Our race teams tell their drivers position, lap, gap and calls to stop with a hand-held pit board shown over the pit wall.
We need a new pit board with changeable characters, and a bag that carries and stores it.

1. It shows four lines, each with room for four characters at least 185 mm high and 140 mm wide. A line can also take a word 300 mm long.
2. One person changes any character by hand, without tools and without removing the others. Fitting, moving or removing a character or word takes no more than 15 N.
3. A fixed panel above the lines has a clear area of at least 300 x 200 mm for the team's name.
4. One person holds the board out by one side, with hands up to 500 mm apart and at least 25 mm of finger room. Without its characters it weighs no more than 2.2 kg.
5. A wind of 10 m/s from the front or from behind, taken as 60 N over the whole board, leaves no lasting bend and blows no character out.
6. The board goes into the bag with its last message in place, beside at least 30 spare characters. Shut, the bag fits a van rack 1,500 x 950 x 100 mm, and nothing falls out when it is carried.
7. Board, a message of nine characters and words, and bag together weigh no more than 8.5 kg.
8. The bag hangs open on a fence rail up to 60 mm across, with the spares within reach. It can also be carried by hand or on the shoulder. Any one carrying point takes 180 N, which is the full kit with a jolt.
9. Everything lives outdoors in rain and dirt.
10. We need 1,000 sets a year. The maker is a small metalwork and sewing shop. The volume pays for simple dies, but not for press or moulding tools.

**Design reasoning**

**How a character stays in and still comes out**

The 2.2 kg limit and the change of characters by hand decide most of this board. The obvious layout is a flat back with characters stuck on it. A back of 700 x 1,200 mm in 1.2 mm aluminium weighs 0.84 x 1.2 x 2.7 = 2.7 kg before it has a handle, so it is out. An open frame with rails across it also lets wind through the empty lines.

Flat cards slid into the rails from the end are the next idea. To change the second card of four I would have to draw out the one beside it, and the legs would need slots. I therefore spring the cards in from the front. Each card is 240 mm tall and 1 mm thick, and the groove floors are 230.8 mm apart. The card has to bow, and it then presses on both rails. The user sets the lower edge in its groove, bows the card until the top edge clears the front lip above, and lets go.

As an even arc the seated card has a radius of about 242 mm, so its strain is 0.5/242 = 0.2 percent. That is low enough for ASA, which is tough and easy to cut and print, though a card stored bowed in a hot van creeps and then presses less. The end force of a 162 mm card is π² x 2,200 x (162/12)/240² = 5 N. It holds the card where it is set, yet a finger can slide it along.

The rail is an H section, 22 mm high and 9 mm deep, with 1.2 mm walls. One section gives a groove above and a groove below, so all five rails are alike. The grooves are 10.4 mm deep. A bowed card leans about 28 degrees at its ends and takes up about 6.2 mm across that depth, so the groove is 6.6 mm wide. At a pitch of 232 mm, 210 mm of card shows between the lips. Four cards with 1 mm gaps take 651 mm, and I make the lines 700 mm wide. The cards are 162 mm wide for a character, 115 for a point, and 210 and 310 for words.

**The frame and its side handle**

One bent tube makes both legs, the top and two 45-degree shoulders. It is 6063-T6, 17.5 mm across with a 1.5 mm wall. The handle is the same tube, standing 50 mm out from the leg, axis to axis. That leaves 32.5 mm for the fingers, and its straight part is 650 mm long. The length matters. Board and cards weigh 2.3 kg, and their centre of mass is about 0.38 m from the grip, which is 8.6 N·m. Hands 500 mm apart hold that with 17 N each; on a short handle, 150 mm apart, they would need 57 N.

Wind is the worse case for the metal. About the leg's axis, 60 N x 0.359 m = 21.5 N·m, shared by two welded joints. Taken wholly as bending on the tube's 277 mm³, 10.8 N·m gives 39 MPa. The hands' position adds to it, and I estimate 44 to 52 MPa. Welded 6063 yields at about 65 MPa.

A 25 x 1.5 mm tube would be safer, but it adds 0.38 kg and takes the frame from 1.9 to about 2.3 kg. A 25 x 1 mm tube weighs the same as mine, but so thin a wall burns through easily at the welds and buckles more readily in a 60 mm bend. I stay with 17.5 mm.

The name plate is 1.21 mm 5052 sheet. Its lower edge sits 9 mm deep in the top rail, and stitch welds on the top and sides keep it flat and let it brace the frame. Its cut corners stop 35 mm short of the shoulders, so a strap can pass round the tube there.

**A bag that opens like a book**

In a plain sack the spares would lie behind the board. I make two stiff leaves joined by a cloth spine: the board is tied to one, and the other is a cover full of pockets. It opens flat on a fence, or folds right back.

Each leaf is 800 x 1,320 mm. It has a 5 mm fluted polypropylene board and 3 mm foam between two panels of coated nylon. The fluted board weighs 1 kg a leaf. Plywood of the same thickness would weigh about 3 kg, and the set would pass 11 kg.

The legs stand in two webbing pockets at the foot. Two hook-and-loop ties go round the shoulders; on an upright leg the tube could slide up through them. The board's leaf has six open pockets, and the cover has fourteen under flaps. Three closing flaps wrap round the open edges, and a tab holds the cover while that is done.

Each leaf has its own removable strap, through two D-rings on its back. The straps hang the bag on the fence and carry it when shut.

**Making and assembling it**

A thousand sets use 3.5 km of rail, enough for an extrusion die. The rail ends are coped to the legs. The tube is bent to one radius, 3.4 times its diameter. The plate is laser cut, which needs no tool. The cards are cut on steel-rule dies. The cloth is cut on the table with an allowance for turning in, and webbing and tape are cut to length in stock widths. Fluted board, foot plugs, D-rings, ladder locks and filler rod are bought.

The plate goes into the hoop first. The rails then slide up between the legs from below, top rail first, so that its groove takes the plate's edge. Once these are welded, the handle is welded on. Two 6 mm holes into the leg drain and vent its bore when the frame is anodised. The plugs go in last.

Tapes are sewn to the cover's pocket strips and flaps before these are sewn down, or their stitches would close the pockets. The panels are dressed flat and the backs sewn on along three sides. The stiffeners slide in, and the top seams are shut. Then the straps are threaded, the board is set in its foot pockets and tied, and the cards are sprung in.

**Check against the brief**

1. Lines: met. There are four, each 700 mm wide and showing 210 mm of height; the longest card is 310 mm.
2. Changing: each card comes out forwards, past its neighbours. The 15 N limit is to be tested. I estimate 7 to 8 N for a character card, but a word card of 340 mm would take 14 to 16 N as its edge passes the lip, and so might miss by about 1 N. The long word card is therefore 310 mm wide, which still takes the 300 mm word: 16 x 310/340 = 14.6 N. That is close, and ASA may be stiffer than the 2,200 MPa I reckon with, so a card must be tried before the dies are ordered. A thinner card would be easier to fit and easier to blow out.
3. Name panel: met, 252 mm high and 370 mm wide at its narrowest.
4. Holding: met, with 650 mm of straight grip, 32.5 mm of finger room and 1.9 kg, to which the second grip under 5 may add 0.3.
5. Wind: missed until the board can be held in it. The frame and the cards are still to be tested, and the handle's welds are the first place to look. At 60 N the board also twists the grip with 24.5 N·m, probably more than two hands can hold on so thin a tube, so it would swing round first. It could hit someone at the wall, so the handle needs a second grip 500 mm out from it, which weighs no more than the 0.3 kg left and folds or comes off, as the rack leaves only 120 mm beside the bag. The hands then take 24.5/0.5 = 49 N and 60 + 49 = 109 N, and whether one person can hold that is still to be tried. How the grip is fixed to so thin a tube, and how it folds or comes off, is still to be worked out. I estimate that new cards blow out in a gust of 16 to 18 m/s from behind. Cards that have crept let go sooner, so the spring left after hot storage must be worked out, and such cards tried in the wind, before their dies are ordered.
6. Storage: met for size and spares. Twenty pockets hold three cards each. Shut, the bag is about 1,325 x 830 mm, and about 90 mm thick over the straps. Keeping everything in is missed for now: the six pockets on the board's leaf have no flaps, and the side stays open for about 124 mm at each corner. Those corners are on top when the bag is carried spine down, but a 115 mm point card could slip out through one if the bag is tipped, so the flaps must be reshaped to close them.
7. Mass: met, 7.7 kg, and about 8 with the second grip. Thirty spare character cards add 1.2 kg.
8. Hanging and carrying: met for reach, since each strap lets out by nearly 500 mm and the rail is 190 mm round. The 180 N on one ring is to be tested. Each strand of the strap pulls with 90 N, and even with built-in ends the lock's 3 mm bars then see 90 x 26/12/2.65 = 74 MPa, more than acetal's yield of about 65. Both locks are therefore of stainless steel, which yields at about 200; if the bars' ends can turn, they see 90 x 26/8/2.65 = 110. The steel adds 16 g a lock. A D-ring of 3 mm wire would fail too, with 180 x 40/12/2.65 = 226 MPa, so all four rings are of 4 mm wire, which brings it down to 95, or to 143 if the bar's ends can turn. The rings and the stitching are the first places to look. Folded back, the cover is held only by hand.
9. Weather: to be tested. Anodised aluminium, plastics, coated nylon and stainless steel stand rain and dirt, but the bag is not watertight, and ABS cards would slowly turn brittle in sunlight, so they are of ASA, which costs more but stays tough outdoors.
10. Volume and tooling: met, with one extrusion die, steel-rule dies and no press or moulding tools.

The model below doesn't yet show the second grip or the reshaped flaps, which must be in it before you let anything be made.

design.py (build123d, millimetres) builds the pieces and their assembly, and ends with product, the parts list, where each made piece names the folder of its shop programs. Its other words: bodies: what moves as one, the first standing still; joins: how the copies of a body hold; joints: a tree, each at 0 in the pose drawn; after: joints that move first; holds_by: the pair that keeps a setting, or hand, or load; order: each copy with the way it comes from, and how far; show: about six seconds of the product at work; stands: false if it is held, hung or bolted down; mounted: what a wall, door or bench holds; comes_out: pulls right out; along: threaded on before the wire is fixed; flexes: a piece that bends as the hinge; in_place: wound, tied or threaded where it sits; limbs: a latch, tab or flap that bends as part of its piece; carries: the load of its use; yearly: how many are made in a year; spec: the ratings, loads, sizes and flows of such a product; turn: leaves its place by turning.

FILE: design.py
"""Pit board: a welded aluminium frame with sprung-in cards, tied to its book-like cloth bag, which is folded back."""
from math import cos, degrees, pi, radians, sin, sqrt, tan

from build123d import *


def both_sides(half):
    return half + [(-x, y) for x, y in reversed(half)]


def oblong(width, height):
    return both_sides([(width / 2, -height / 2), (width / 2, height / 2)])


# Frame
BOARD_H = 1290
CLEAR_W = 700  # between the legs
TUBE_D = 25.4 * 11 / 16
TUBE_WALL = 1.5
BEND_R, BEND_ANGLE = 60, 45
SHOULDER = 120  # the hoop's corners are cut off by this much
FOOT_Z = 15  # floor of the foot pockets
HANDLE_L, HANDLE_OUT, HANDLE_Z = 800, 50, 686  # between the tubes' axes, and its middle
HANDLE_SHORT = 2  # the tube stops short of the leg's axis, so that the coped ears stay blunt
VENT_D = 6  # at the lowest and highest point of the handle's bore: it drains and vents through the leg
PLATE_T = 1.21
PLATE_CUT, PLATE_R = 165, 1
PLATE_LAP = 9  # behind the top rail's front lip
RAILS, RAIL_PITCH, RAIL_Z, RAIL_H = 5, 232, 97, 22
RAIL_W, RAIL_WALL, RAIL_R = 9, 1.2, 0.4  # H section
BEAD_R, STITCH_L, RAIL_BEAD_L = 3.5, 35, 20  # TIG beads
STITCH_XS, STITCH_ZS = (-165, 0, 165), (1056, 1104)  # along the plate's top, and on each side
PLUG_D, PLUG_HEAD, PLUG_L = 18, 3, 12  # stock insert for 18 mm tube with a wall of 1 to 2
PLUG_CORE, PLUG_WALL = 12, 1.5
PLUG_RIBS, RIB_T, RIB_PITCH = 3, 0.8, 3.5
RIB_D = TUBE_D - 2 * TUBE_WALL + 0.08  # as fitted: the ribs are 16.4 across when free and fold back in the bore as barbs

TUBE_R = TUBE_D / 2
LEG_X = CLEAR_W / 2 + TUBE_R
LEG_Z = FOOT_Z + PLUG_HEAD
TOP_Z = FOOT_Z + BOARD_H - TUBE_R
SLANT = radians(BEND_ANGLE)
HOOP_LINE = both_sides([(LEG_X, LEG_Z), (LEG_X, TOP_Z - SHOULDER), (LEG_X - SHOULDER, TOP_Z)])
HANDLE_TIP = (HANDLE_SHORT * sin(SLANT), HANDLE_L / 2 - HANDLE_SHORT * cos(SLANT))
HANDLE_KNEE = (HANDLE_OUT, HANDLE_L / 2 - HANDLE_OUT / tan(SLANT))
HANDLE_LINE = [HANDLE_TIP, HANDLE_KNEE, *((x, -z) for x, z in (HANDLE_KNEE, HANDLE_TIP))]
HANDLE_BORE_END = HANDLE_L / 2 - TUBE_R / tan(SLANT) + (TUBE_R - TUBE_WALL) / sin(SLANT)  # on the leg
VENT_ZS = [HANDLE_Z + side * (HANDLE_BORE_END - VENT_D / 2) for side in (-1, 1)]
RAIL_ZS = [RAIL_Z + i * RAIL_PITCH for i in range(RAILS)]
RAIL_L = 2 * (LEG_X - sqrt(TUBE_R**2 - (RAIL_W / 2) ** 2))
GROOVE_W = RAIL_W - 2 * RAIL_WALL
PLATE_Z = RAIL_ZS[-1] + RAIL_H / 2 - PLATE_LAP
PLATE_Y = PLATE_T - GROOVE_W / 2  # its back; its face lies on the rail's front lip
PLATE_EDGE = sqrt(TUBE_R**2 - PLATE_Y**2)  # from the tube's axis
PLATE_W, PLATE_H = 2 * (LEG_X - PLATE_EDGE), TOP_Z - PLATE_EDGE - PLATE_Z

# Cards: flat when free, and taller than the space between two groove floors, so that they sit bowed and press on both
CARD_H, CARD_GAP = 240, 1
CARD_T, CARD_R = 1, 3
CARD_W = {"Character card": 162, "Point card": 115, "Short word card": 210, "Long word card": 310}
CARD_PLAY = 0.2  # to the groove's rear lip
CARD_SEAT = RAIL_PITCH - RAIL_WALL
MESSAGE = [  # rail below, left edge, cards
    (3, -244, ["Character card"] * 3),
    (1, -305, ["Character card", "Point card", "Character card", "Character card"]),
    (0, -301, ["Short word card", "Long word card"]),
]
HALF_BOW = min((k / 10000 for k in range(1, 10000)), key=lambda a: abs((CARD_H / a + CARD_T) * sin(a) - CARD_SEAT))  # both edges meet a floor
BOW_ANGLE = degrees(2 * HALF_BOW)
BOW_R = CARD_H / 2 / HALF_BOW - CARD_T / 2  # inside
CARD_Y = GROOVE_W / 2 - CARD_PLAY - BOW_R * (1 - cos(HALF_BOW)) - CARD_T  # crown

# Bag: the board's leaf and the cover stand back to back, each a stiffener and foam between two cloth panels, joined by a spine
LEAF_W, LEAF_H = 800, 1320
CLOTH_T, FOLD_R, SEAM, NOTCH = 0.5, 0.5, 10, 1  # coated nylon, every edge turned in
STIFFENER_T, PADDING_T, PAD_R = 5, 3, 10
SLEEVE_PLAY = 0.5  # of the stiffener, under the foam and inside the loose edges of the seam allowances
BOARD_PLAY, LEAF_GAP = 1, 12  # behind the tubes, and between the leaves, where the straps lie
SPARES_T, SPINE_EASE = 3, 7  # three cards in a pocket, and what the spine has to spare when the bag is shut
POCKET_ZS = {"Lower pocket": (5, 203), "Middle pocket": (206, 380), "Upper pocket": (383, 734)}  # the lower two take cards on their sides
FOOT_POCKET_H, FOOT_POCKET_FRONT, FOOT_ANGLE, FOOT_POCKET_R = 50, 16, 50, 4
FOOT_SEAMS = (22, 12)  # toward the bag's middle, and toward its edge
FOOT_PLAY = 3  # before the leg, so that the board can tip out of its ties
CARD_ROWS, CARD_ROW_PITCH, CARD_ROW_Z = 4, 320, 30  # pockets for spare cards on the cover
CARD_POCKET_H, FLAP_H, FLAP_Z = 210, 115, 165
TAPE_W, TAPE_T, TAPE_R = 25, 2, 3  # hook-and-loop tape, and its folds
TAPE_L, TAPE_IN = 750, 5  # on every flap; from the edge of the board's leaf
TIE_DROP, TIE_END, TIE_ANGLE = 10, 40, 55  # below the middle of the shoulder; from the tube's axis; of the slanted side
TIE_WRAP, TIE_HOOKS = 135, 0.3  # degrees of the inner strap round the tube, and between the two straps
TAB_W, TAB_OUT, TAB_Z = 50, 70, 380
TAB_LAP, TAB_LEG = 25, 35  # sewn down, and folded back while the bag is open
FLAP_SEAM, HANDLE_DETOUR = 5, 12  # a closing flap's stitches from its edge, and its longer way round the board's handle
WEB_T, STRAP_W, ANCHOR_W, ANCHOR_L = 1.5, 25, 38, 70  # webbing
STRAP_XS, ANCHOR_SPAN = (100, 40), 820  # one strap on the back of each leaf
STRAP_SEAM, STRAP_TAIL, LOCK_AT = 40, 500, -280  # the tail lets it out for a fence rail or a shoulder
EYE_ANGLE, EYE_PLAY = 15, 0.2  # webbing closes behind a bar
RING_W, RING_WIRE, RING_LEG, RING_CORNER = 40, 4, 8, 2.5  # stock D-ring for 38 mm webbing
LOCK_L, LOCK_W, LOCK_H, LOCK_CHEEK, LOCK_BARS, LOCK_BAR_D, LOCK_LIP = 40, 32, 6, 3, (-14, 0), 3, (10, 2.5)  # stock ladder lock for 25 mm webbing

LEAF_T = STIFFENER_T + SLEEVE_PLAY + PADDING_T + 2 * CLOTH_T
EDGE_R, HEM_R = LEAF_T / 4, FOLD_R + CLOTH_T  # outside of a panel's turned-in edge, and of a hem
HEM_T = 2 * HEM_R
FACE_W, FACE_H = LEAF_W - 2 * EDGE_R, LEAF_H - 2 * EDGE_R
STIFFENER_W, STIFFENER_H = (int(size - 2 * (SEAM + SLEEVE_PLAY)) for size in (FACE_W, FACE_H))
PAD_W, PAD_H = STIFFENER_W, STIFFENER_H / 2  # two to a leaf
BAG_Y = TUBE_R + BOARD_PLAY + HEM_T  # face of the board's leaf
REAR_Y = BAG_Y + 2 * LEAF_T + LEAF_GAP  # face of the cover
BACK_YS = (BAG_Y + LEAF_T, REAR_Y - LEAF_T)  # their backs, which are the outside of the shut bag
FLAP_OUT = HEM_T + 2 * TAPE_T + CLOTH_T  # a pocket, both tapes and the flap
SHUT_GAP = BAG_Y - CARD_Y + FLAP_OUT + SPARES_T  # from face to face, over the bowed cards and full pockets
SPINE_R = (REAR_Y - BAG_Y - CLOTH_T) / 2 + HEM_T  # as it lies with the cover folded back
SPINE_SLACK = (SHUT_GAP + SPINE_EASE - pi * SPINE_R) / 2
POCKETS_W, POCKETS_X = FACE_W - SEAM - HEM_R, (SEAM + HEM_R) / 2  # from the spine's seam to the open edge
CARD_ROW_ZS = [CARD_ROW_Z + i * CARD_ROW_PITCH for i in range(CARD_ROWS)]
TAPE_EDGE = HEM_R + SEAM + 1 + TAPE_W / 2  # a hook tape's middle from the free edge of its flap
END_FLAP_H = round(2 * (FLAP_SEAM + LEAF_T + EDGE_R) + SHUT_GAP + TAPE_IN + TAPE_W / 2 + TAPE_EDGE)  # round the shut bag to the loop tape
SIDE_FLAP_H = END_FLAP_H + HANDLE_DETOUR
FOOT_SLANT, FOOT_DEPTH = radians(FOOT_ANGLE), FOOT_PLAY + TUBE_D + BOARD_PLAY
FOOT_POCKET_BACK = FOOT_POCKET_FRONT + 2 * FOOT_DEPTH / tan(FOOT_SLANT)


def hemmed(width, height, top=HEM_R):
    return oblong(width - 2 * HEM_R, height - HEM_R - top), [HEM_R, top, HEM_R, HEM_R], 180


PATCHES = {  # cloth with its edges turned up: outline, outer radius of each fold, angle
    "Bag panel": (oblong(FACE_W, FACE_H), [EDGE_R] * 4, 180),
    **{name: hemmed(POCKETS_W / 2, top - bottom) for name, (bottom, top) in POCKET_ZS.items()},
    "Card pocket strip": hemmed(POCKETS_W, CARD_POCKET_H),
    "Pocket flap": hemmed(POCKETS_W, FLAP_H, top=FLAP_OUT / 2),
    "End flap": hemmed(FACE_W, END_FLAP_H),
    "Side flap": hemmed(FACE_H - 2 * END_FLAP_H, SIDE_FLAP_H),
    "Foot pocket floor": (both_sides([(FOOT_POCKET_FRONT / 2 - HEM_R * tan(FOOT_SLANT / 2), HEM_R - FOOT_DEPTH),
                                      (FOOT_POCKET_BACK / 2 - HEM_R / tan(FOOT_SLANT / 2), -HEM_R)]), [HEM_R] * 4, 90),
}

FOOT_CUT = FOOT_POCKET_R * tan(FOOT_SLANT / 2)  # what a bend takes off the straights beside it
FOOT_SKEW, FOOT_SIDE = WEB_T / 2 * tan(FOOT_SLANT / 2), FOOT_DEPTH / sin(FOOT_SLANT) - 2 * FOOT_CUT
TIE_X = LEG_X - SHOULDER / 2 + TIE_DROP * cos(SLANT)
TIE_Z = TOP_Z - SHOULDER / 2 - TIE_DROP * sin(SLANT)
TIE_SLANT, TIE_STEP = radians(TIE_ANGLE), TAPE_T + TIE_HOOKS
LOOP_R, LOOP_KNEE, HOOK_FOOT = TUBE_R + TAPE_T / 2, TAPE_R + TIE_STEP, TAPE_T / 2 - BAG_Y
HOOK_R = LOOP_R + TIE_STEP
TIE_SIDE = ((LOOP_R + LOOP_KNEE) * cos(TIE_SLANT) - LOOP_KNEE - HOOK_FOOT - TAPE_T) / sin(TIE_SLANT)  # from the foot up to the tube
TIE_FLAT = TIE_END - (LOOP_R + LOOP_KNEE) * sin(TIE_SLANT) - TIE_SIDE * cos(TIE_SLANT)
EYE_R, LOCK_EYE_R, EYE_SLANT = (RING_WIRE + WEB_T) / 2, (LOCK_BAR_D + WEB_T) / 2, radians(EYE_ANGLE)  # webbing round a ring's or a lock's bar, and back on to itself
EYE_SIDE, LOCK_EYE_SIDE = ((2 * r * cos(EYE_SLANT) - WEB_T - EYE_PLAY) / sin(EYE_SLANT) for r in (EYE_R, LOCK_EYE_R))
EYE_L, LOCK_EYE_L = (side * cos(EYE_SLANT) + 2 * r * sin(EYE_SLANT) for side, r in ((EYE_SIDE, EYE_R), (LOCK_EYE_SIDE, LOCK_EYE_R)))
STRAP_END = ANCHOR_SPAN / 2 - RING_LEG - sqrt(RING_W**2 - STRAP_W**2) / 2 - RING_WIRE / 2  # its edges bear in the ring's bow
SEWN_BAR, FREE_BAR = (LOCK_AT + x for x in LOCK_BARS)
BANDS = {  # width, thickness, start and length of the first straight, then each bend's radius and angle with the straight after it
    "Spine": (FACE_H, CLOTH_T, (-SEAM, CLOTH_T / 2), SEAM, [
        (HEM_R - CLOTH_T / 2, 180, SEAM + SPINE_SLACK), (SPINE_R, 180, SEAM + SPINE_SLACK), (HEM_R - CLOTH_T / 2, 180, SEAM)]),
    "Foot pocket": (FOOT_POCKET_H, WEB_T, (-FOOT_POCKET_BACK / 2 - FOOT_SKEW - FOOT_SEAMS[0], WEB_T / 2), FOOT_SEAMS[0] - FOOT_CUT, [
        (FOOT_POCKET_R, FOOT_ANGLE, FOOT_SIDE), (FOOT_POCKET_R, -FOOT_ANGLE, FOOT_POCKET_FRONT + 2 * (FOOT_SKEW - FOOT_CUT)),
        (FOOT_POCKET_R, -FOOT_ANGLE, FOOT_SIDE), (FOOT_POCKET_R, FOOT_ANGLE, FOOT_SEAMS[1] - FOOT_CUT)]),
    "Loop strap": (TAPE_W, TAPE_T, (-TIE_END, HOOK_FOOT + TAPE_T), TIE_FLAT, [(LOOP_KNEE, TIE_ANGLE, TIE_SIDE), (LOOP_R, -TIE_WRAP, 0)]),
    "Hook strap": (TAPE_W, TAPE_T, (-TIE_END, HOOK_FOOT), TIE_END + HOOK_R - TAPE_R, [
        (TAPE_R, 90, -HOOK_FOOT - TAPE_R), (HOOK_R, 90 + TIE_ANGLE, TIE_SIDE), (TAPE_R, -TIE_ANGLE, TIE_FLAT)]),
    "Closing tab": (TAB_W, TAPE_T, (-TAB_LAP, TAPE_T / 2), TAB_LAP + TAB_OUT - TAPE_R - TAPE_T / 2, [(TAPE_R, 180, TAB_LEG)]),
    "Strap anchor": (ANCHOR_W, WEB_T, (-ANCHOR_L, WEB_T / 2), ANCHOR_L, [(EYE_R, 180 + EYE_ANGLE, EYE_SIDE), (EYE_R, -EYE_ANGLE, ANCHOR_L - EYE_L)]),
    "Wall strap": (STRAP_W, WEB_T, (SEWN_BAR - LOCK_EYE_L - STRAP_SEAM, 2 * EYE_R + 1.5 * WEB_T + EYE_PLAY), STRAP_SEAM, [
        (LOCK_EYE_R, EYE_ANGLE, LOCK_EYE_SIDE), (LOCK_EYE_R, -180 - EYE_ANGLE, STRAP_END + SEWN_BAR), (EYE_R, 180, 2 * STRAP_END),
        (EYE_R, 180, STRAP_END - FREE_BAR), (LOCK_EYE_R, -180 - EYE_ANGLE, LOCK_EYE_SIDE), (LOCK_EYE_R, EYE_ANGLE, STRAP_TAIL)]),
}
ON_FLOOR = (Align.CENTER, Align.CENTER, Align.MIN)


def bent_tube(corners):
    with BuildPart() as tube:
        with BuildLine(Plane.XZ) as path:
            FilletPolyline(*corners, radius=BEND_R)
        with BuildSketch(Plane(path.wire() @ 0, z_dir=path.wire() % 0)):
            Circle(TUBE_R)
            Circle(TUBE_R - TUBE_WALL, mode=Mode.SUBTRACT)
        sweep(path=path.wire())
    return tube.part


def make_hoop():
    with BuildPart() as hoop:
        add(bent_tube(HOOP_LINE))
        with BuildSketch(Plane.YZ.offset(LEG_X)):
            with Locations([(0, z) for z in VENT_ZS]):
                Circle(VENT_D / 2)
        extrude(amount=TUBE_D, mode=Mode.SUBTRACT)
    return hoop.part


def make_handle():
    with BuildPart() as handle:
        add(bent_tube(HANDLE_LINE))
        Cylinder(TUBE_R, BOARD_H, rotation=(0, 0, 180), mode=Mode.SUBTRACT)  # both ends coped to the leg
    return handle.part


def rail_section():
    with BuildSketch() as section:
        with GridLocations(RAIL_W - RAIL_WALL, 0, 2, 1):
            Rectangle(RAIL_WALL, RAIL_H)
        Rectangle(RAIL_W, RAIL_WALL)
        fillet(section.vertices(), RAIL_R)
    return section.sketch


def make_rail():
    with BuildPart() as rail:
        with BuildSketch(Plane.YZ):
            add(rail_section())
        extrude(amount=RAIL_L / 2, both=True)
        with GridLocations(2 * LEG_X, 0, 2, 1):
            Cylinder(TUBE_R, RAIL_H, rotation=(0, 0, 90), mode=Mode.SUBTRACT)  # coped to the legs
    return rail.part


def make_name_plate():
    with BuildPart() as plate:
        with BuildSketch() as outline:
            Rectangle(PLATE_W, PLATE_H, align=(Align.CENTER, Align.MIN))
            chamfer(outline.vertices().group_by(Axis.Y)[-1], PLATE_CUT)
            fillet(outline.vertices(), PLATE_R)
        extrude(amount=PLATE_T)
    return plate.part


def bead(length, face):
    """A fillet weld between a tube along z and a face at y = -face that runs off to +x."""
    with BuildPart() as weld:
        with Locations((sqrt(TUBE_R**2 - face**2), -face)):
            Cylinder(BEAD_R, length)
        fillet(weld.edges().filter_by(GeomType.CIRCLE), BEAD_R - 1)
        split(bisect_by=Plane.XZ.offset(face))
        Cylinder(TUBE_R, length, mode=Mode.SUBTRACT)
    return weld.part


def make_plate_bead():
    return bead(STITCH_L, GROOVE_W / 2)


def make_rail_bead():
    return bead(RAIL_BEAD_L, RAIL_W / 2)


def make_foot_plug():
    with BuildPart() as plug:
        Cylinder(PLUG_D / 2, PLUG_HEAD, align=ON_FLOOR)
        fillet(plug.edges().group_by(Axis.Z)[0], PLUG_HEAD / 2)
        with Locations((0, 0, PLUG_HEAD)):
            Cylinder(PLUG_CORE / 2, PLUG_L, align=ON_FLOOR)
            with Locations([(0, 0, (i + 1) * RIB_PITCH) for i in range(PLUG_RIBS)]):
                Cylinder(RIB_D / 2, RIB_T)
            Cylinder(PLUG_CORE / 2 - PLUG_WALL, PLUG_L, align=ON_FLOOR, mode=Mode.SUBTRACT)
    return plug.part


def make_card(width):
    """As it sits in the rails: its crown lies on z = 0, and both ends curve up."""
    with BuildPart() as card:
        with BuildSketch(Plane.XZ):
            Rectangle(width, CARD_T, align=(Align.CENTER, Align.MIN))
        bow_axis = Axis((0, 0, BOW_R + CARD_T), (1, 0, 0))
        revolve(axis=bow_axis, revolution_arc=BOW_ANGLE / 2)
        mirror(about=Plane.XZ)
        fillet(card.edges().group_by(SortBy.LENGTH)[0].group_by(Axis.Z)[-1], CARD_R)
    return card.part


def make_character_card():
    return make_card(CARD_W["Character card"])


def make_point_card():
    return make_card(CARD_W["Point card"])


def make_short_word_card():
    return make_card(CARD_W["Short word card"])


def make_long_word_card():
    return make_card(CARD_W["Long word card"])


def turned_edge(length, radius, angle):
    """A seam allowance along x, folded up from +y; mitred if it lies back over the cloth."""
    mitre = SEAM if angle == 180 else 0
    with BuildPart() as edge:
        with BuildSketch(Plane.XZ):
            Rectangle(length, CLOTH_T, align=(Align.CENTER, Align.MIN))
        revolve(axis=Axis((0, 0, radius), (1, 0, 0)), revolution_arc=angle)
        with BuildSketch(Pos(0, 0, radius) * Rot(angle, 0, 0) * Pos(0, 0, -radius)):
            Polygon(both_sides([(length / 2, 0), (length / 2 - mitre, SEAM)]), align=None)
        extrude(amount=CLOTH_T)
    return edge.part


def patch(name):
    corners, radii, angle = PATCHES[name]
    points = [Vector(corner) for corner in corners]
    with BuildPart() as cloth:
        with BuildSketch():
            Polygon(corners, align=None)
        extrude(amount=CLOTH_T)
        for a, b, radius in zip(points, points[1:] + points[:1], radii):
            with Locations(Plane((a + b) / 2, x_dir=a - b, z_dir=(0, 0, 1)).location):
                add(turned_edge((a - b).length - 2 * NOTCH, radius, angle))
    return cloth.part


def band(name):
    width, thickness, start, first, bends = BANDS[name]
    with BuildPart() as strip:
        with BuildSketch(Plane.XZ):
            with BuildLine():
                run = PolarLine(start, first, angle=0)
                for radius, angle, length in bends:
                    run = JernArc(run @ 1, run % 1, radius, angle)
                    if length:
                        run = Line(run @ 1, run @ 1 + (run % 1) * length)
            trace(line_width=thickness)
        extrude(amount=width / 2, both=True)
    return strip.part


def flat(width, height, thickness, radius):
    with BuildPart() as sheet:
        with BuildSketch():
            RectangleRounded(width, height, radius)
        extrude(amount=thickness)
    return sheet.part


def make_bag_panel():
    return patch("Bag panel")


def make_stiffener():
    return flat(STIFFENER_W, STIFFENER_H, STIFFENER_T, PAD_R)  # the flutes run upright, and are not drawn


def make_padding():
    return flat(PAD_W, PAD_H, PADDING_T, PAD_R)


def make_spine():
    return band("Spine")


def make_lower_pocket():
    return patch("Lower pocket")


def make_middle_pocket():
    return patch("Middle pocket")


def make_upper_pocket():
    return patch("Upper pocket")


def make_card_pocket_strip():
    return patch("Card pocket strip")  # stitched down into four pockets, the lowest strip into two


def make_pocket_flap():
    return patch("Pocket flap")


def make_end_flap():
    """Stitched along the cover's top or bottom edge, and laid on its back while the bag is open."""
    return patch("End flap")


def make_side_flap():
    return patch("Side flap")


def make_hook_tape():
    return flat(TAPE_L, TAPE_W, TAPE_T, TAPE_R)


def make_loop_tape():
    return make_hook_tape()


def make_closing_tab():
    """Hook tape: it reaches the side's loop tape, and holds the cover while the flaps are wrapped round."""
    return band("Closing tab")


def make_foot_pocket():
    """Webbing round the leg, stitched down on both sides."""
    return band("Foot pocket")


def make_foot_pocket_floor():
    """Its allowances stand up inside the pocket, and are sewn to it and to the bag all round."""
    return patch("Foot pocket floor")

def make_loop_strap():
    """The inner half of a tie, about the tube's axis."""
    return band("Loop strap")


def make_hook_strap():
    """Sewn down under the tube, it comes round from the other side and covers the whole loop strap."""
    return band("Hook strap")


def make_strap_anchor():
    return band("Strap anchor")


def make_wall_strap():
    """Drawn tight: from the lock's one bar through both rings and back round its other bar."""
    return band("Wall strap")


def make_d_ring():
    half = (RING_W + RING_WIRE) / 2
    with BuildPart() as ring:
        with BuildLine() as path:
            FilletPolyline((RING_LEG, half), (0, half), (0, -half), (RING_LEG, -half), radius=RING_CORNER)
            CenterArc((RING_LEG, 0), half, -90, 180)
        with BuildSketch(Plane.XZ):
            Circle(RING_WIRE / 2)
        sweep(path=path.wire())
    return ring.part

def make_ladder_lock():
    """The tail runs round the middle bar and is pinched under the lip."""
    with BuildPart() as lock:
        with GridLocations(0, LOCK_W - LOCK_CHEEK, 1, 2):
            Box(LOCK_L, LOCK_CHEEK, LOCK_H)
        with Locations([(x, 0) for x in LOCK_BARS]):
            Cylinder(LOCK_BAR_D / 2, LOCK_W - LOCK_CHEEK, rotation=(90, 0, 0))
        with Locations((LOCK_L / 2, 0, LOCK_H / 2)):
            Box(LOCK_LIP[0], LOCK_W, LOCK_LIP[1], align=(Align.MAX, Align.CENTER, Align.MAX))
    return lock.part


def set_cards():
    """Each card of the message: its copy's name, the rail below it, its middle, and its row's free way to the left and right."""
    cards = []
    for below, left, kinds in MESSAGE:
        right = left + sum(CARD_W[kind] + CARD_GAP for kind in kinds) - CARD_GAP
        x = left
        for i, kind in enumerate(kinds):
            number = 1 + sum(c["kind"] == kind for c in cards)
            way = [-CLEAR_W / 2 - left - i * CARD_GAP, CLEAR_W / 2 - right + (len(kinds) - 1 - i) * CARD_GAP]
            cards.append({"kind": kind, "copy": f"{kind}-{number}", "body": f"card {len(cards) + 1}", "rail": below, "way": way,
                          "at": (x + CARD_W[kind] / 2, CARD_Y, RAIL_ZS[below] + RAIL_PITCH / 2)})
            x += CARD_W[kind] + CARD_GAP
    return cards


CARDS = set_cards()
SIDES = (-1, 1)
FRONT, BACK = Rot(90, 0, 0), Rot(-90, 0, 180)  # a piece's +z looks at the viewer, or away; its +y is up
UPRIGHT = Rot(0, 0, 90)
TIES = [Pos(s * TIE_X, 0, TIE_Z) * FRONT * Rot(0, 0, s * BEND_ANGLE) for s in SIDES]

if __name__ == "__main__":
    rail, plug, panel, stiffener, padding = make_rail(), make_foot_plug(), make_bag_panel(), make_stiffener(), make_padding()
    plate_bead, rail_bead = make_plate_bead(), make_rail_bead()
    strip, flap, end_flap = make_card_pocket_strip(), make_pocket_flap(), make_end_flap()
    foot_pocket, floor, loop_strap, hook_strap = make_foot_pocket(), make_foot_pocket_floor(), make_loop_strap(), make_hook_strap()
    hook_tape, loop_tape = make_hook_tape(), make_loop_tape()
    anchor, ring, strap, lock = make_strap_anchor(), make_d_ring(), make_wall_strap(), make_ladder_lock()
    card = {kind: make_card(width) for kind, width in CARD_W.items()}
    placed = {kind: [Pos(c["at"]) * BACK * card[kind] for c in CARDS if c["kind"] == kind] for kind in CARD_W}
    for (name, (bottom, top)), pocket in zip(POCKET_ZS.items(), (make_lower_pocket(), make_middle_pocket(), make_upper_pocket())):
        placed[name] = [Pos(POCKETS_X + s * POCKETS_W / 4, BAG_Y - HEM_T, (bottom + top) / 2) * BACK * pocket for s in SIDES]
    in_bag = lambda y, up=0, x=0: Pos(x, y, LEAF_H / 2 + up)
    on_legs = lambda zs: [Pos(s * LEG_X, 0, z) * Rot(0, 90 + 90 * s, 0) for s in SIDES for z in zs]
    in_rows = lambda out, up: [Pos(POCKETS_X, REAR_Y + out, z + up) * FRONT for z in CARD_ROW_ZS]
    at_ends = lambda y, way, inset: [in_bag(y, s * (FACE_H / 2 - inset)) * way for s in SIDES]
    at_side = lambda y, way, inset: in_bag(y, x=FACE_W / 2 - inset) * way * UPRIGHT
    hooks = [*in_rows(FLAP_OUT - CLOTH_T, FLAP_Z + TAPE_EDGE), *at_ends(BACK_YS[1] - CLOTH_T, FRONT, END_FLAP_H - TAPE_EDGE),
             at_side(BACK_YS[1] - CLOTH_T, FRONT, SIDE_FLAP_H - TAPE_EDGE)]
    loops = [*in_rows(HEM_T + TAPE_T, FLAP_Z + TAPE_EDGE), *at_ends(BACK_YS[0], BACK, TAPE_IN + TAPE_W / 2), at_side(BACK_YS[0], BACK, TAPE_IN + TAPE_W / 2)]
    straps = [in_bag(y, x=x) * way * UPRIGHT for x, y, way in zip(STRAP_XS, BACK_YS, (BACK, FRONT))]
    anchors = [place * Rot(0, 0, turn) * Pos(-ANCHOR_SPAN / 2, 0, 0) for place in straps for turn in (0, 180)]
    assembly = Compound(children=[
        make_hoop(),  # Hoop-1
        Pos(LEG_X, 0, HANDLE_Z) * make_handle(),  # Handle-1
        Pos(0, PLATE_Y, PLATE_Z) * FRONT * make_name_plate(),  # Name plate-1
        *[Pos(0, 0, z) * rail for z in RAIL_ZS],  # Rail
        *[place * plate_bead for place in on_legs(STITCH_ZS) + [Pos(x, 0, TOP_Z) * Rot(0, 90, 0) for x in STITCH_XS]],  # Plate bead
        *[place * rail_bead for place in on_legs(RAIL_ZS)],  # Rail bead
        *[Pos(s * LEG_X, 0, FOOT_Z) * plug for s in SIDES],  # Foot plug
        *placed["Character card"],  # Character card
        *placed["Point card"],  # Point card
        *placed["Short word card"],  # Short word card
        *placed["Long word card"],  # Long word card
        *[in_bag(y) * way * panel for y, way in zip((BAG_Y, *BACK_YS, REAR_Y), (BACK, FRONT, BACK, FRONT))],  # Bag panel
        *[in_bag(y + s * CLOTH_T) * way * stiffener for y, s, way in zip(BACK_YS, SIDES, (FRONT, BACK))],  # Stiffener
        *[in_bag(y, s * PAD_H / 2) * way * padding for y, way in ((BAG_Y + CLOTH_T, BACK), (REAR_Y - CLOTH_T, FRONT)) for s in SIDES],  # Padding
        in_bag(BAG_Y, x=SEAM - FACE_W / 2) * FRONT * make_spine(),  # Spine-1
        *placed["Lower pocket"],  # Lower pocket
        *placed["Middle pocket"],  # Middle pocket
        *placed["Upper pocket"],  # Upper pocket
        *[Pos(s * LEG_X, BAG_Y - HEM_T, FOOT_Z - CLOTH_T + FOOT_POCKET_H / 2) * FRONT * Rot(0, 0, 90 - 90 * s) * foot_pocket for s in SIDES],  # Foot pocket
        *[Pos(s * LEG_X, BAG_Y - HEM_T, FOOT_Z - CLOTH_T) * floor for s in SIDES],  # Foot pocket floor
        *[place * loop_strap for place in TIES],  # Loop strap
        *[place * hook_strap for place in TIES],  # Hook strap
        *[place * strip for place in in_rows(HEM_T, CARD_POCKET_H / 2)],  # Card pocket strip
        *[place * flap for place in in_rows(FLAP_OUT, FLAP_Z + (FLAP_H + HEM_R - FLAP_OUT / 2) / 2)],  # Pocket flap
        *[place * end_flap for place in at_ends(BACK_YS[1], FRONT, END_FLAP_H / 2)],  # End flap
        at_side(BACK_YS[1], FRONT, SIDE_FLAP_H / 2) * make_side_flap(),  # Side flap-1
        *[place * hook_tape for place in hooks],  # Hook tape
        *[place * loop_tape for place in loops],  # Loop tape
        Pos(LEAF_W / 2, REAR_Y + HEM_T, TAB_Z) * Rot(-90, 0, 0) * make_closing_tab(),  # Closing tab-1
        *[place * anchor for place in anchors],  # Strap anchor
        *[place * Pos(0, 0, WEB_T / 2 + EYE_R) * ring for place in anchors],  # D-ring
        *[place * strap for place in straps],  # Wall strap
        *[place * Pos(LOCK_AT, 0, WEB_T / 2 + 2 * EYE_R + LOCK_EYE_R) * lock for place in straps],  # Ladder lock
    ])


def copies(name, count):
    return [f"{name}-{i + 1}" for i in range(count)]


def made(material, finish, *names, **words):
    return {name: {"folder": name.lower().replace(" ", "_"), "material": material, "finish": finish, **words} for name in names}


def card_joint(card):
    """A card slides to either leg once the cards on that side have gone ahead."""
    row = [c for c in CARDS if c["rail"] == card["rail"] and c is not card]
    return {"name": card["body"], "type": "slide", "on": "board", "moves": card["body"], "at": card["at"], "axis": [1, 0, 0], "range": card["way"],
            "after": {c["body"]: c["way"][c["at"][0] > card["at"][0]] for c in row}, "holds_by": [card["copy"], f"Rail-{card['rail'] + 1}"]}


def pushed(rail, *ends):
    """A row's cards, each at the left (0) or right (1) end of its way."""
    return {c["body"]: c["way"][end] for c, end in zip([c for c in CARDS if c["rail"] == rail], ends)}


def strap_limb(name, number, root, way, angle):
    """The part of a tie's strap that lies above its root is peeled off and folded outward."""
    axis = Axis(root, (0, way, 0)).located(TIES[number - 1])
    reach = 2 * TIE_END
    return {"name": f"{name.lower()} {number}", "of": f"{name}-{number}", "box": [[-reach, -reach, root[2]], [reach, reach, reach]],
            "at": list(axis.position), "axis": list(axis.direction), "range": [0, angle]}


def sewn(panel, *parts):
    return [[part, panel, "sew"] for part in parts]


def laid(way, *batches, travel=30):
    return [{"put": batch, "from": way, "travel": travel} for batch in batches]


def taped(cloths, tapes, way):
    """Each strip or flap gets its tape before it is sewn to the cover, so that the tape's stitches leave the pockets open."""
    return [step for cloth, tape in zip(cloths, tapes)
            for step in ({"group": f"taped {cloth}", "steps": [{"put": [cloth]}, *laid(way, [tape])]}, *laid(BEHIND, [f"@taped {cloth}"]))]


def anchored(number, way):
    """An anchor is folded through its ring before it is sewn on."""
    return [{"group": f"anchor {number}", "steps": [{"put": [f"D-ring-{number}"]}, {"put": [f"Strap anchor-{number}"], "in_place": "threaded"}]},
            *laid(way, [f"@anchor {number}"])]


HOOK_OPEN, LOOP_OPEN, BOARD_TIP, BOARD_LIFT = 100, 150, 3, 70
HOOKS_OPEN, LOOPS_OPEN = ({f"{kind} strap {i}": angle for i in (1, 2)} for kind, angle in (("hook", HOOK_OPEN), ("loop", LOOP_OPEN)))
FOLD_YS = [(BAG_Y + REAR_Y) / 2 + s * (REAR_Y + FLAP_OUT - CARD_Y) / 4 for s in SIDES]  # half a turn at each brings the flaps on to the cards
FRAME = ["Hoop-1", "Handle-1", "Name plate-1", *copies("Rail", RAILS)]
PLATE_BEADS, RAIL_BEADS = copies("Plate bead", 2 * len(STITCH_ZS) + len(STITCH_XS)), copies("Rail bead", 2 * RAILS)
FRONT_POCKETS = [copy for name in POCKET_ZS for copy in copies(name, 2)]
STRIPS, FLAPS, CLOSING_FLAPS = copies("Card pocket strip", CARD_ROWS), copies("Pocket flap", CARD_ROWS), [*copies("End flap", 2), "Side flap-1"]
HOOK_TAPES, LOOP_TAPES = (copies(name, CARD_ROWS + len(CLOSING_FLAPS)) for name in ("Hook tape", "Loop tape"))
PLUGS, LOOPS, HOOKS, FOOT_POCKETS, FLOORS = (copies(name, 2) for name in ("Foot plug", "Loop strap", "Hook strap", "Foot pocket", "Foot pocket floor"))
STRAPS, LOCKS = copies("Wall strap", 2), copies("Ladder lock", 2)
PADS, ANCHORS, RINGS = (copies(name, 4) for name in ("Padding", "Strap anchor", "D-ring"))
COVER = ["Bag panel-3", "Bag panel-4", "Stiffener-2", *PADS[2:], *STRIPS, *FLAPS, *CLOSING_FLAPS, *HOOK_TAPES, *LOOP_TAPES[:CARD_ROWS],
         "Closing tab-1", *ANCHORS[2:], *RINGS[2:], "Wall strap-2", "Ladder lock-2"]
AHEAD, BEHIND, ABOVE, BELOW = [0, -1, 0], [0, 1, 0], [0, 0, 1], [0, 0, -1]

product = {
    "name": "Pit board with bag",
    "yearly": 1000,
    "pieces": {
        **made("aluminium 6063-T6", "aluminium", "Hoop", "Handle", "Rail"),
        **made("aluminium 5052-H32", "aluminium", "Name plate"),
        **{name: {"bought": f"TIG filler rod 5356, laid as a bead of {length} mm", "material": "aluminium 5052-H32", "finish": "aluminium"}
           for name, length in (("Plate bead", STITCH_L), ("Rail bead", RAIL_BEAD_L))},
        "Foot plug": {"bought": "ribbed tube insert 18 mm, wall 1 to 2, ribs 16.4", "material": "LDPE", "finish": "black plastic", "grams": 1.4},
        **made("ASA", "black plastic", *CARD_W, flexible=True),
        **made("fabric", "black fabric", *PATCHES, *BANDS, "Hook tape", "Loop tape"),
        "Stiffener": {"bought": f"fluted PP board {STIFFENER_T} mm, 1000 g/m2, cut to {STIFFENER_W} x {STIFFENER_H}", "material": "PP", "finish": "black plastic", "grams": 1000},
        **made("foam", "black foam", "Padding"),
        "D-ring": {"bought": "welded D-ring 40 x 4", "material": "stainless steel 304", "finish": "stainless steel", "grams": 13},
        "Ladder lock": {"bought": "stainless steel ladder lock for 25 mm webbing", "material": "stainless steel 304", "finish": "stainless steel", "grams": 20},
    },
    "bodies": {"bag": ["Bag panel-1"], "spine": ["Spine-1"], "cover": COVER, "board": FRAME + PLATE_BEADS + RAIL_BEADS + PLUGS,
               **{c["body"]: [c["copy"]] for c in CARDS}},
    "joins": [
        *[[part, "Hoop-1", "weld"] for part in FRAME[1:] + PLATE_BEADS + RAIL_BEADS],  # TIG; the handle's beads and those behind are not drawn
        *[[plug, "Hoop-1", "press"] for plug in PLUGS],
        # Lockstitch; the thread is not drawn
        *sewn("Bag panel-1", "Bag panel-2", "Spine-1", *PADS[:2], *FRONT_POCKETS, *HOOKS),
        *sewn("Bag panel-2", *LOOP_TAPES[CARD_ROWS:], *ANCHORS[:2]),
        *sewn("Bag panel-3", *CLOSING_FLAPS, *ANCHORS[2:]),
        *sewn("Bag panel-4", "Bag panel-3", "Spine-1", *PADS[2:], *STRIPS, *FLAPS),
        *[[*pair, "sew"] for pair in (*zip(HOOK_TAPES, FLAPS + CLOSING_FLAPS), *zip(LOOP_TAPES, STRIPS), *zip(FLOORS, FOOT_POCKETS))],
        # These are stitched through to the panel
        *[join for i in (1, 2) for join in sewn(f"Lower pocket-{i}", f"Foot pocket-{i}", f"Foot pocket floor-{i}") + sewn(f"Hook strap-{i}", f"Loop strap-{i}")],
        *sewn("Card pocket strip-2", "Closing tab-1"),
        *[[ring, webbing, "tie"] for i, ring in enumerate(RINGS) for webbing in (ANCHORS[i], STRAPS[i // 2])],  # webbing passed round the wire and made fast
        *[[*pair, "tie"] for pair in zip(LOCKS, STRAPS)],  # the strap's end goes round the lock's bar and is sewn back on to itself
    ],
    "limbs": [
        *[strap_limb("Hook strap", i, (HOOK_R, 0, HOOK_FOOT + TAPE_R + TIE_HOOKS / 2), 1, HOOK_OPEN) for i in (1, 2)],
        *[{**strap_limb("Loop strap", i, (-LOOP_R / sin(TIE_SLANT), 0, 0), -1, LOOP_OPEN), "after": HOOKS_OPEN} for i in (1, 2)],
    ],
    "joints": [
        # The spine folds at both its seams: a quarter turn at each lays the bag open, half a turn shuts it. The flaps are then wrapped round by hand
        {"name": "cover", "type": "hinge", "on": "spine", "moves": "cover", "at": [-FACE_W / 2, FOLD_YS[1], LEAF_H / 2], "axis": ABOVE,
         "range": [0, 180], "flexes": "Spine-1", "holds_by": "hand"},
        {"name": "spine", "type": "hinge", "on": "bag", "moves": "spine", "at": [-FACE_W / 2, FOLD_YS[0], LEAF_H / 2], "axis": ABOVE,
         "range": [0, 180], "after": {"cover": 180}, "flexes": "Spine-1", "holds_by": "hand"},
        # With the ties open, the board is tipped forward by hand and lifted out of the foot pockets
        {"name": "board", "type": "turn-slide", "on": "bag", "moves": "board", "at": [0, -TUBE_R, FOOT_Z], "axis": ABOVE, "about": [1, 0, 0],
         "range": {"slide": [0, LEAF_H], "turn": [0, BOARD_TIP]}, "after": {**HOOKS_OPEN, **LOOPS_OPEN, "board.turn": BOARD_TIP},
         "comes_out": True, "holds_by": "hand"},  # stowed, it stands on the pockets' floors behind the shut ties
        *[card_joint(c) for c in CARDS],  # a card also comes out forward when it is bowed further
    ],
    "order": [
        {"group": "board", "steps": [
            {"put": ["Hoop-1"]},
            *laid(AHEAD, ["Name plate-1"]),
            *[{"put": [f"Rail-{i + 1}"], "from": BELOW, "travel": RAIL_ZS[i] + RAIL_H} for i in reversed(range(RAILS))],
            *laid(AHEAD, PLATE_BEADS + RAIL_BEADS),
            *laid([1, 0, 0], ["Handle-1"]),
            *laid(BELOW, PLUGS)]},  # after welding and anodising
        # Each panel is dressed while it is flat and soft; the foam is stitched to it first
        {"group": "cover's face", "steps": [
            {"put": ["Bag panel-4"]},
            *laid(AHEAD, PADS[2:3], PADS[3:]),
            *taped(STRIPS, LOOP_TAPES, BEHIND),
            *laid(BEHIND, ["Closing tab-1"]),
            *taped(FLAPS, HOOK_TAPES, AHEAD)]},
        {"group": "cover's back", "steps": [
            {"put": ["Bag panel-3"]}, *laid(AHEAD, CLOSING_FLAPS[:2], CLOSING_FLAPS[2:], HOOK_TAPES[CARD_ROWS:]), *anchored(3, AHEAD), *anchored(4, AHEAD)]},
        {"group": "leaf's back", "steps": [{"put": ["Bag panel-2"]}, *laid(BEHIND, LOOP_TAPES[CARD_ROWS:]), *anchored(1, BEHIND), *anchored(2, BEHIND)]},
        {"put": ["Bag panel-1"]},
        *laid(BEHIND, PADS[:1], PADS[1:2]),
        *laid([-1, 0, 0], ["Spine-1"], travel=40),
        *laid(AHEAD, *[[part] for part in FRONT_POCKETS], FLOORS, FOOT_POCKETS, HOOKS),
        {"put": LOOPS, "in_place": "threaded"},
        *laid([1, 0, 0], ["@cover's face"], travel=LEAF_W),
        # The backs are sewn on along three sides, the stiffeners slide in from above, and the top seams are shut last, clear of them
        *laid(ABOVE, ["@leaf's back"], ["@cover's back"], copies("Stiffener", 2), travel=LEAF_H),
        *[step for strap, lock in zip(STRAPS, LOCKS) for step in ({"put": [strap], "in_place": "threaded"}, {"put": [lock], "along": strap})],
        {"put": ["@board"], "path": [[0, 0, BOARD_LIFT], [0, -60, 0]]},  # with the ties folded back
        *laid(AHEAD, *[[c["copy"]] for c in CARDS], travel=50),  # bowed past the front lips
    ],
    "show": [
        {"move": {"spine": 90, "cover": 90, **HOOKS_OPEN}, "seconds": 1},
        {"move": LOOPS_OPEN, "seconds": 0.3},
        {"move": {"board.turn": BOARD_TIP}, "seconds": 0.3},
        {"move": {"board.slide": BOARD_LIFT}, "seconds": 0.5},
        {"move": {**pushed(3, 0, 0, 0), **pushed(1, 0, 0, 0, 0), **pushed(0, 0, 0)}, "seconds": 0.8},
        {"move": {**pushed(3, 0, 0, 1), **pushed(1, 0, 0, 1, 1), **pushed(0, 0, 1)}, "seconds": 0.8},
        {"move": {"board.slide": 0, **{c["body"]: 0 for c in CARDS}}, "seconds": 0.6},
        *[{"move": dict.fromkeys(names, 0), "seconds": 0.3} for names in (["board.turn"], LOOPS_OPEN, HOOKS_OPEN)],
        {"move": {"spine": 180, "cover": 180}, "seconds": 1.2},
    ],
    "carries": [{"on": FRAME[2:], "newtons": 60, "way": BEHIND}],  # wind; in use it falls on plate and cards and goes to the hands on the handle
    "stands": False,
    "mounted": ["Wall strap-1"],  # at the pit wall the bag hangs open, pockets outward, each leaf by its own strap; shut, it is carried by both, spine down
    "spec": {"size": [None, None, LEAF_H], "grams": 7660,  # board, nine cards and bag
             "loads": [{"on": "D-ring-1", "newtons": 180, "way": ABOVE}]},  # the full kit on one ring, with a jolt
}
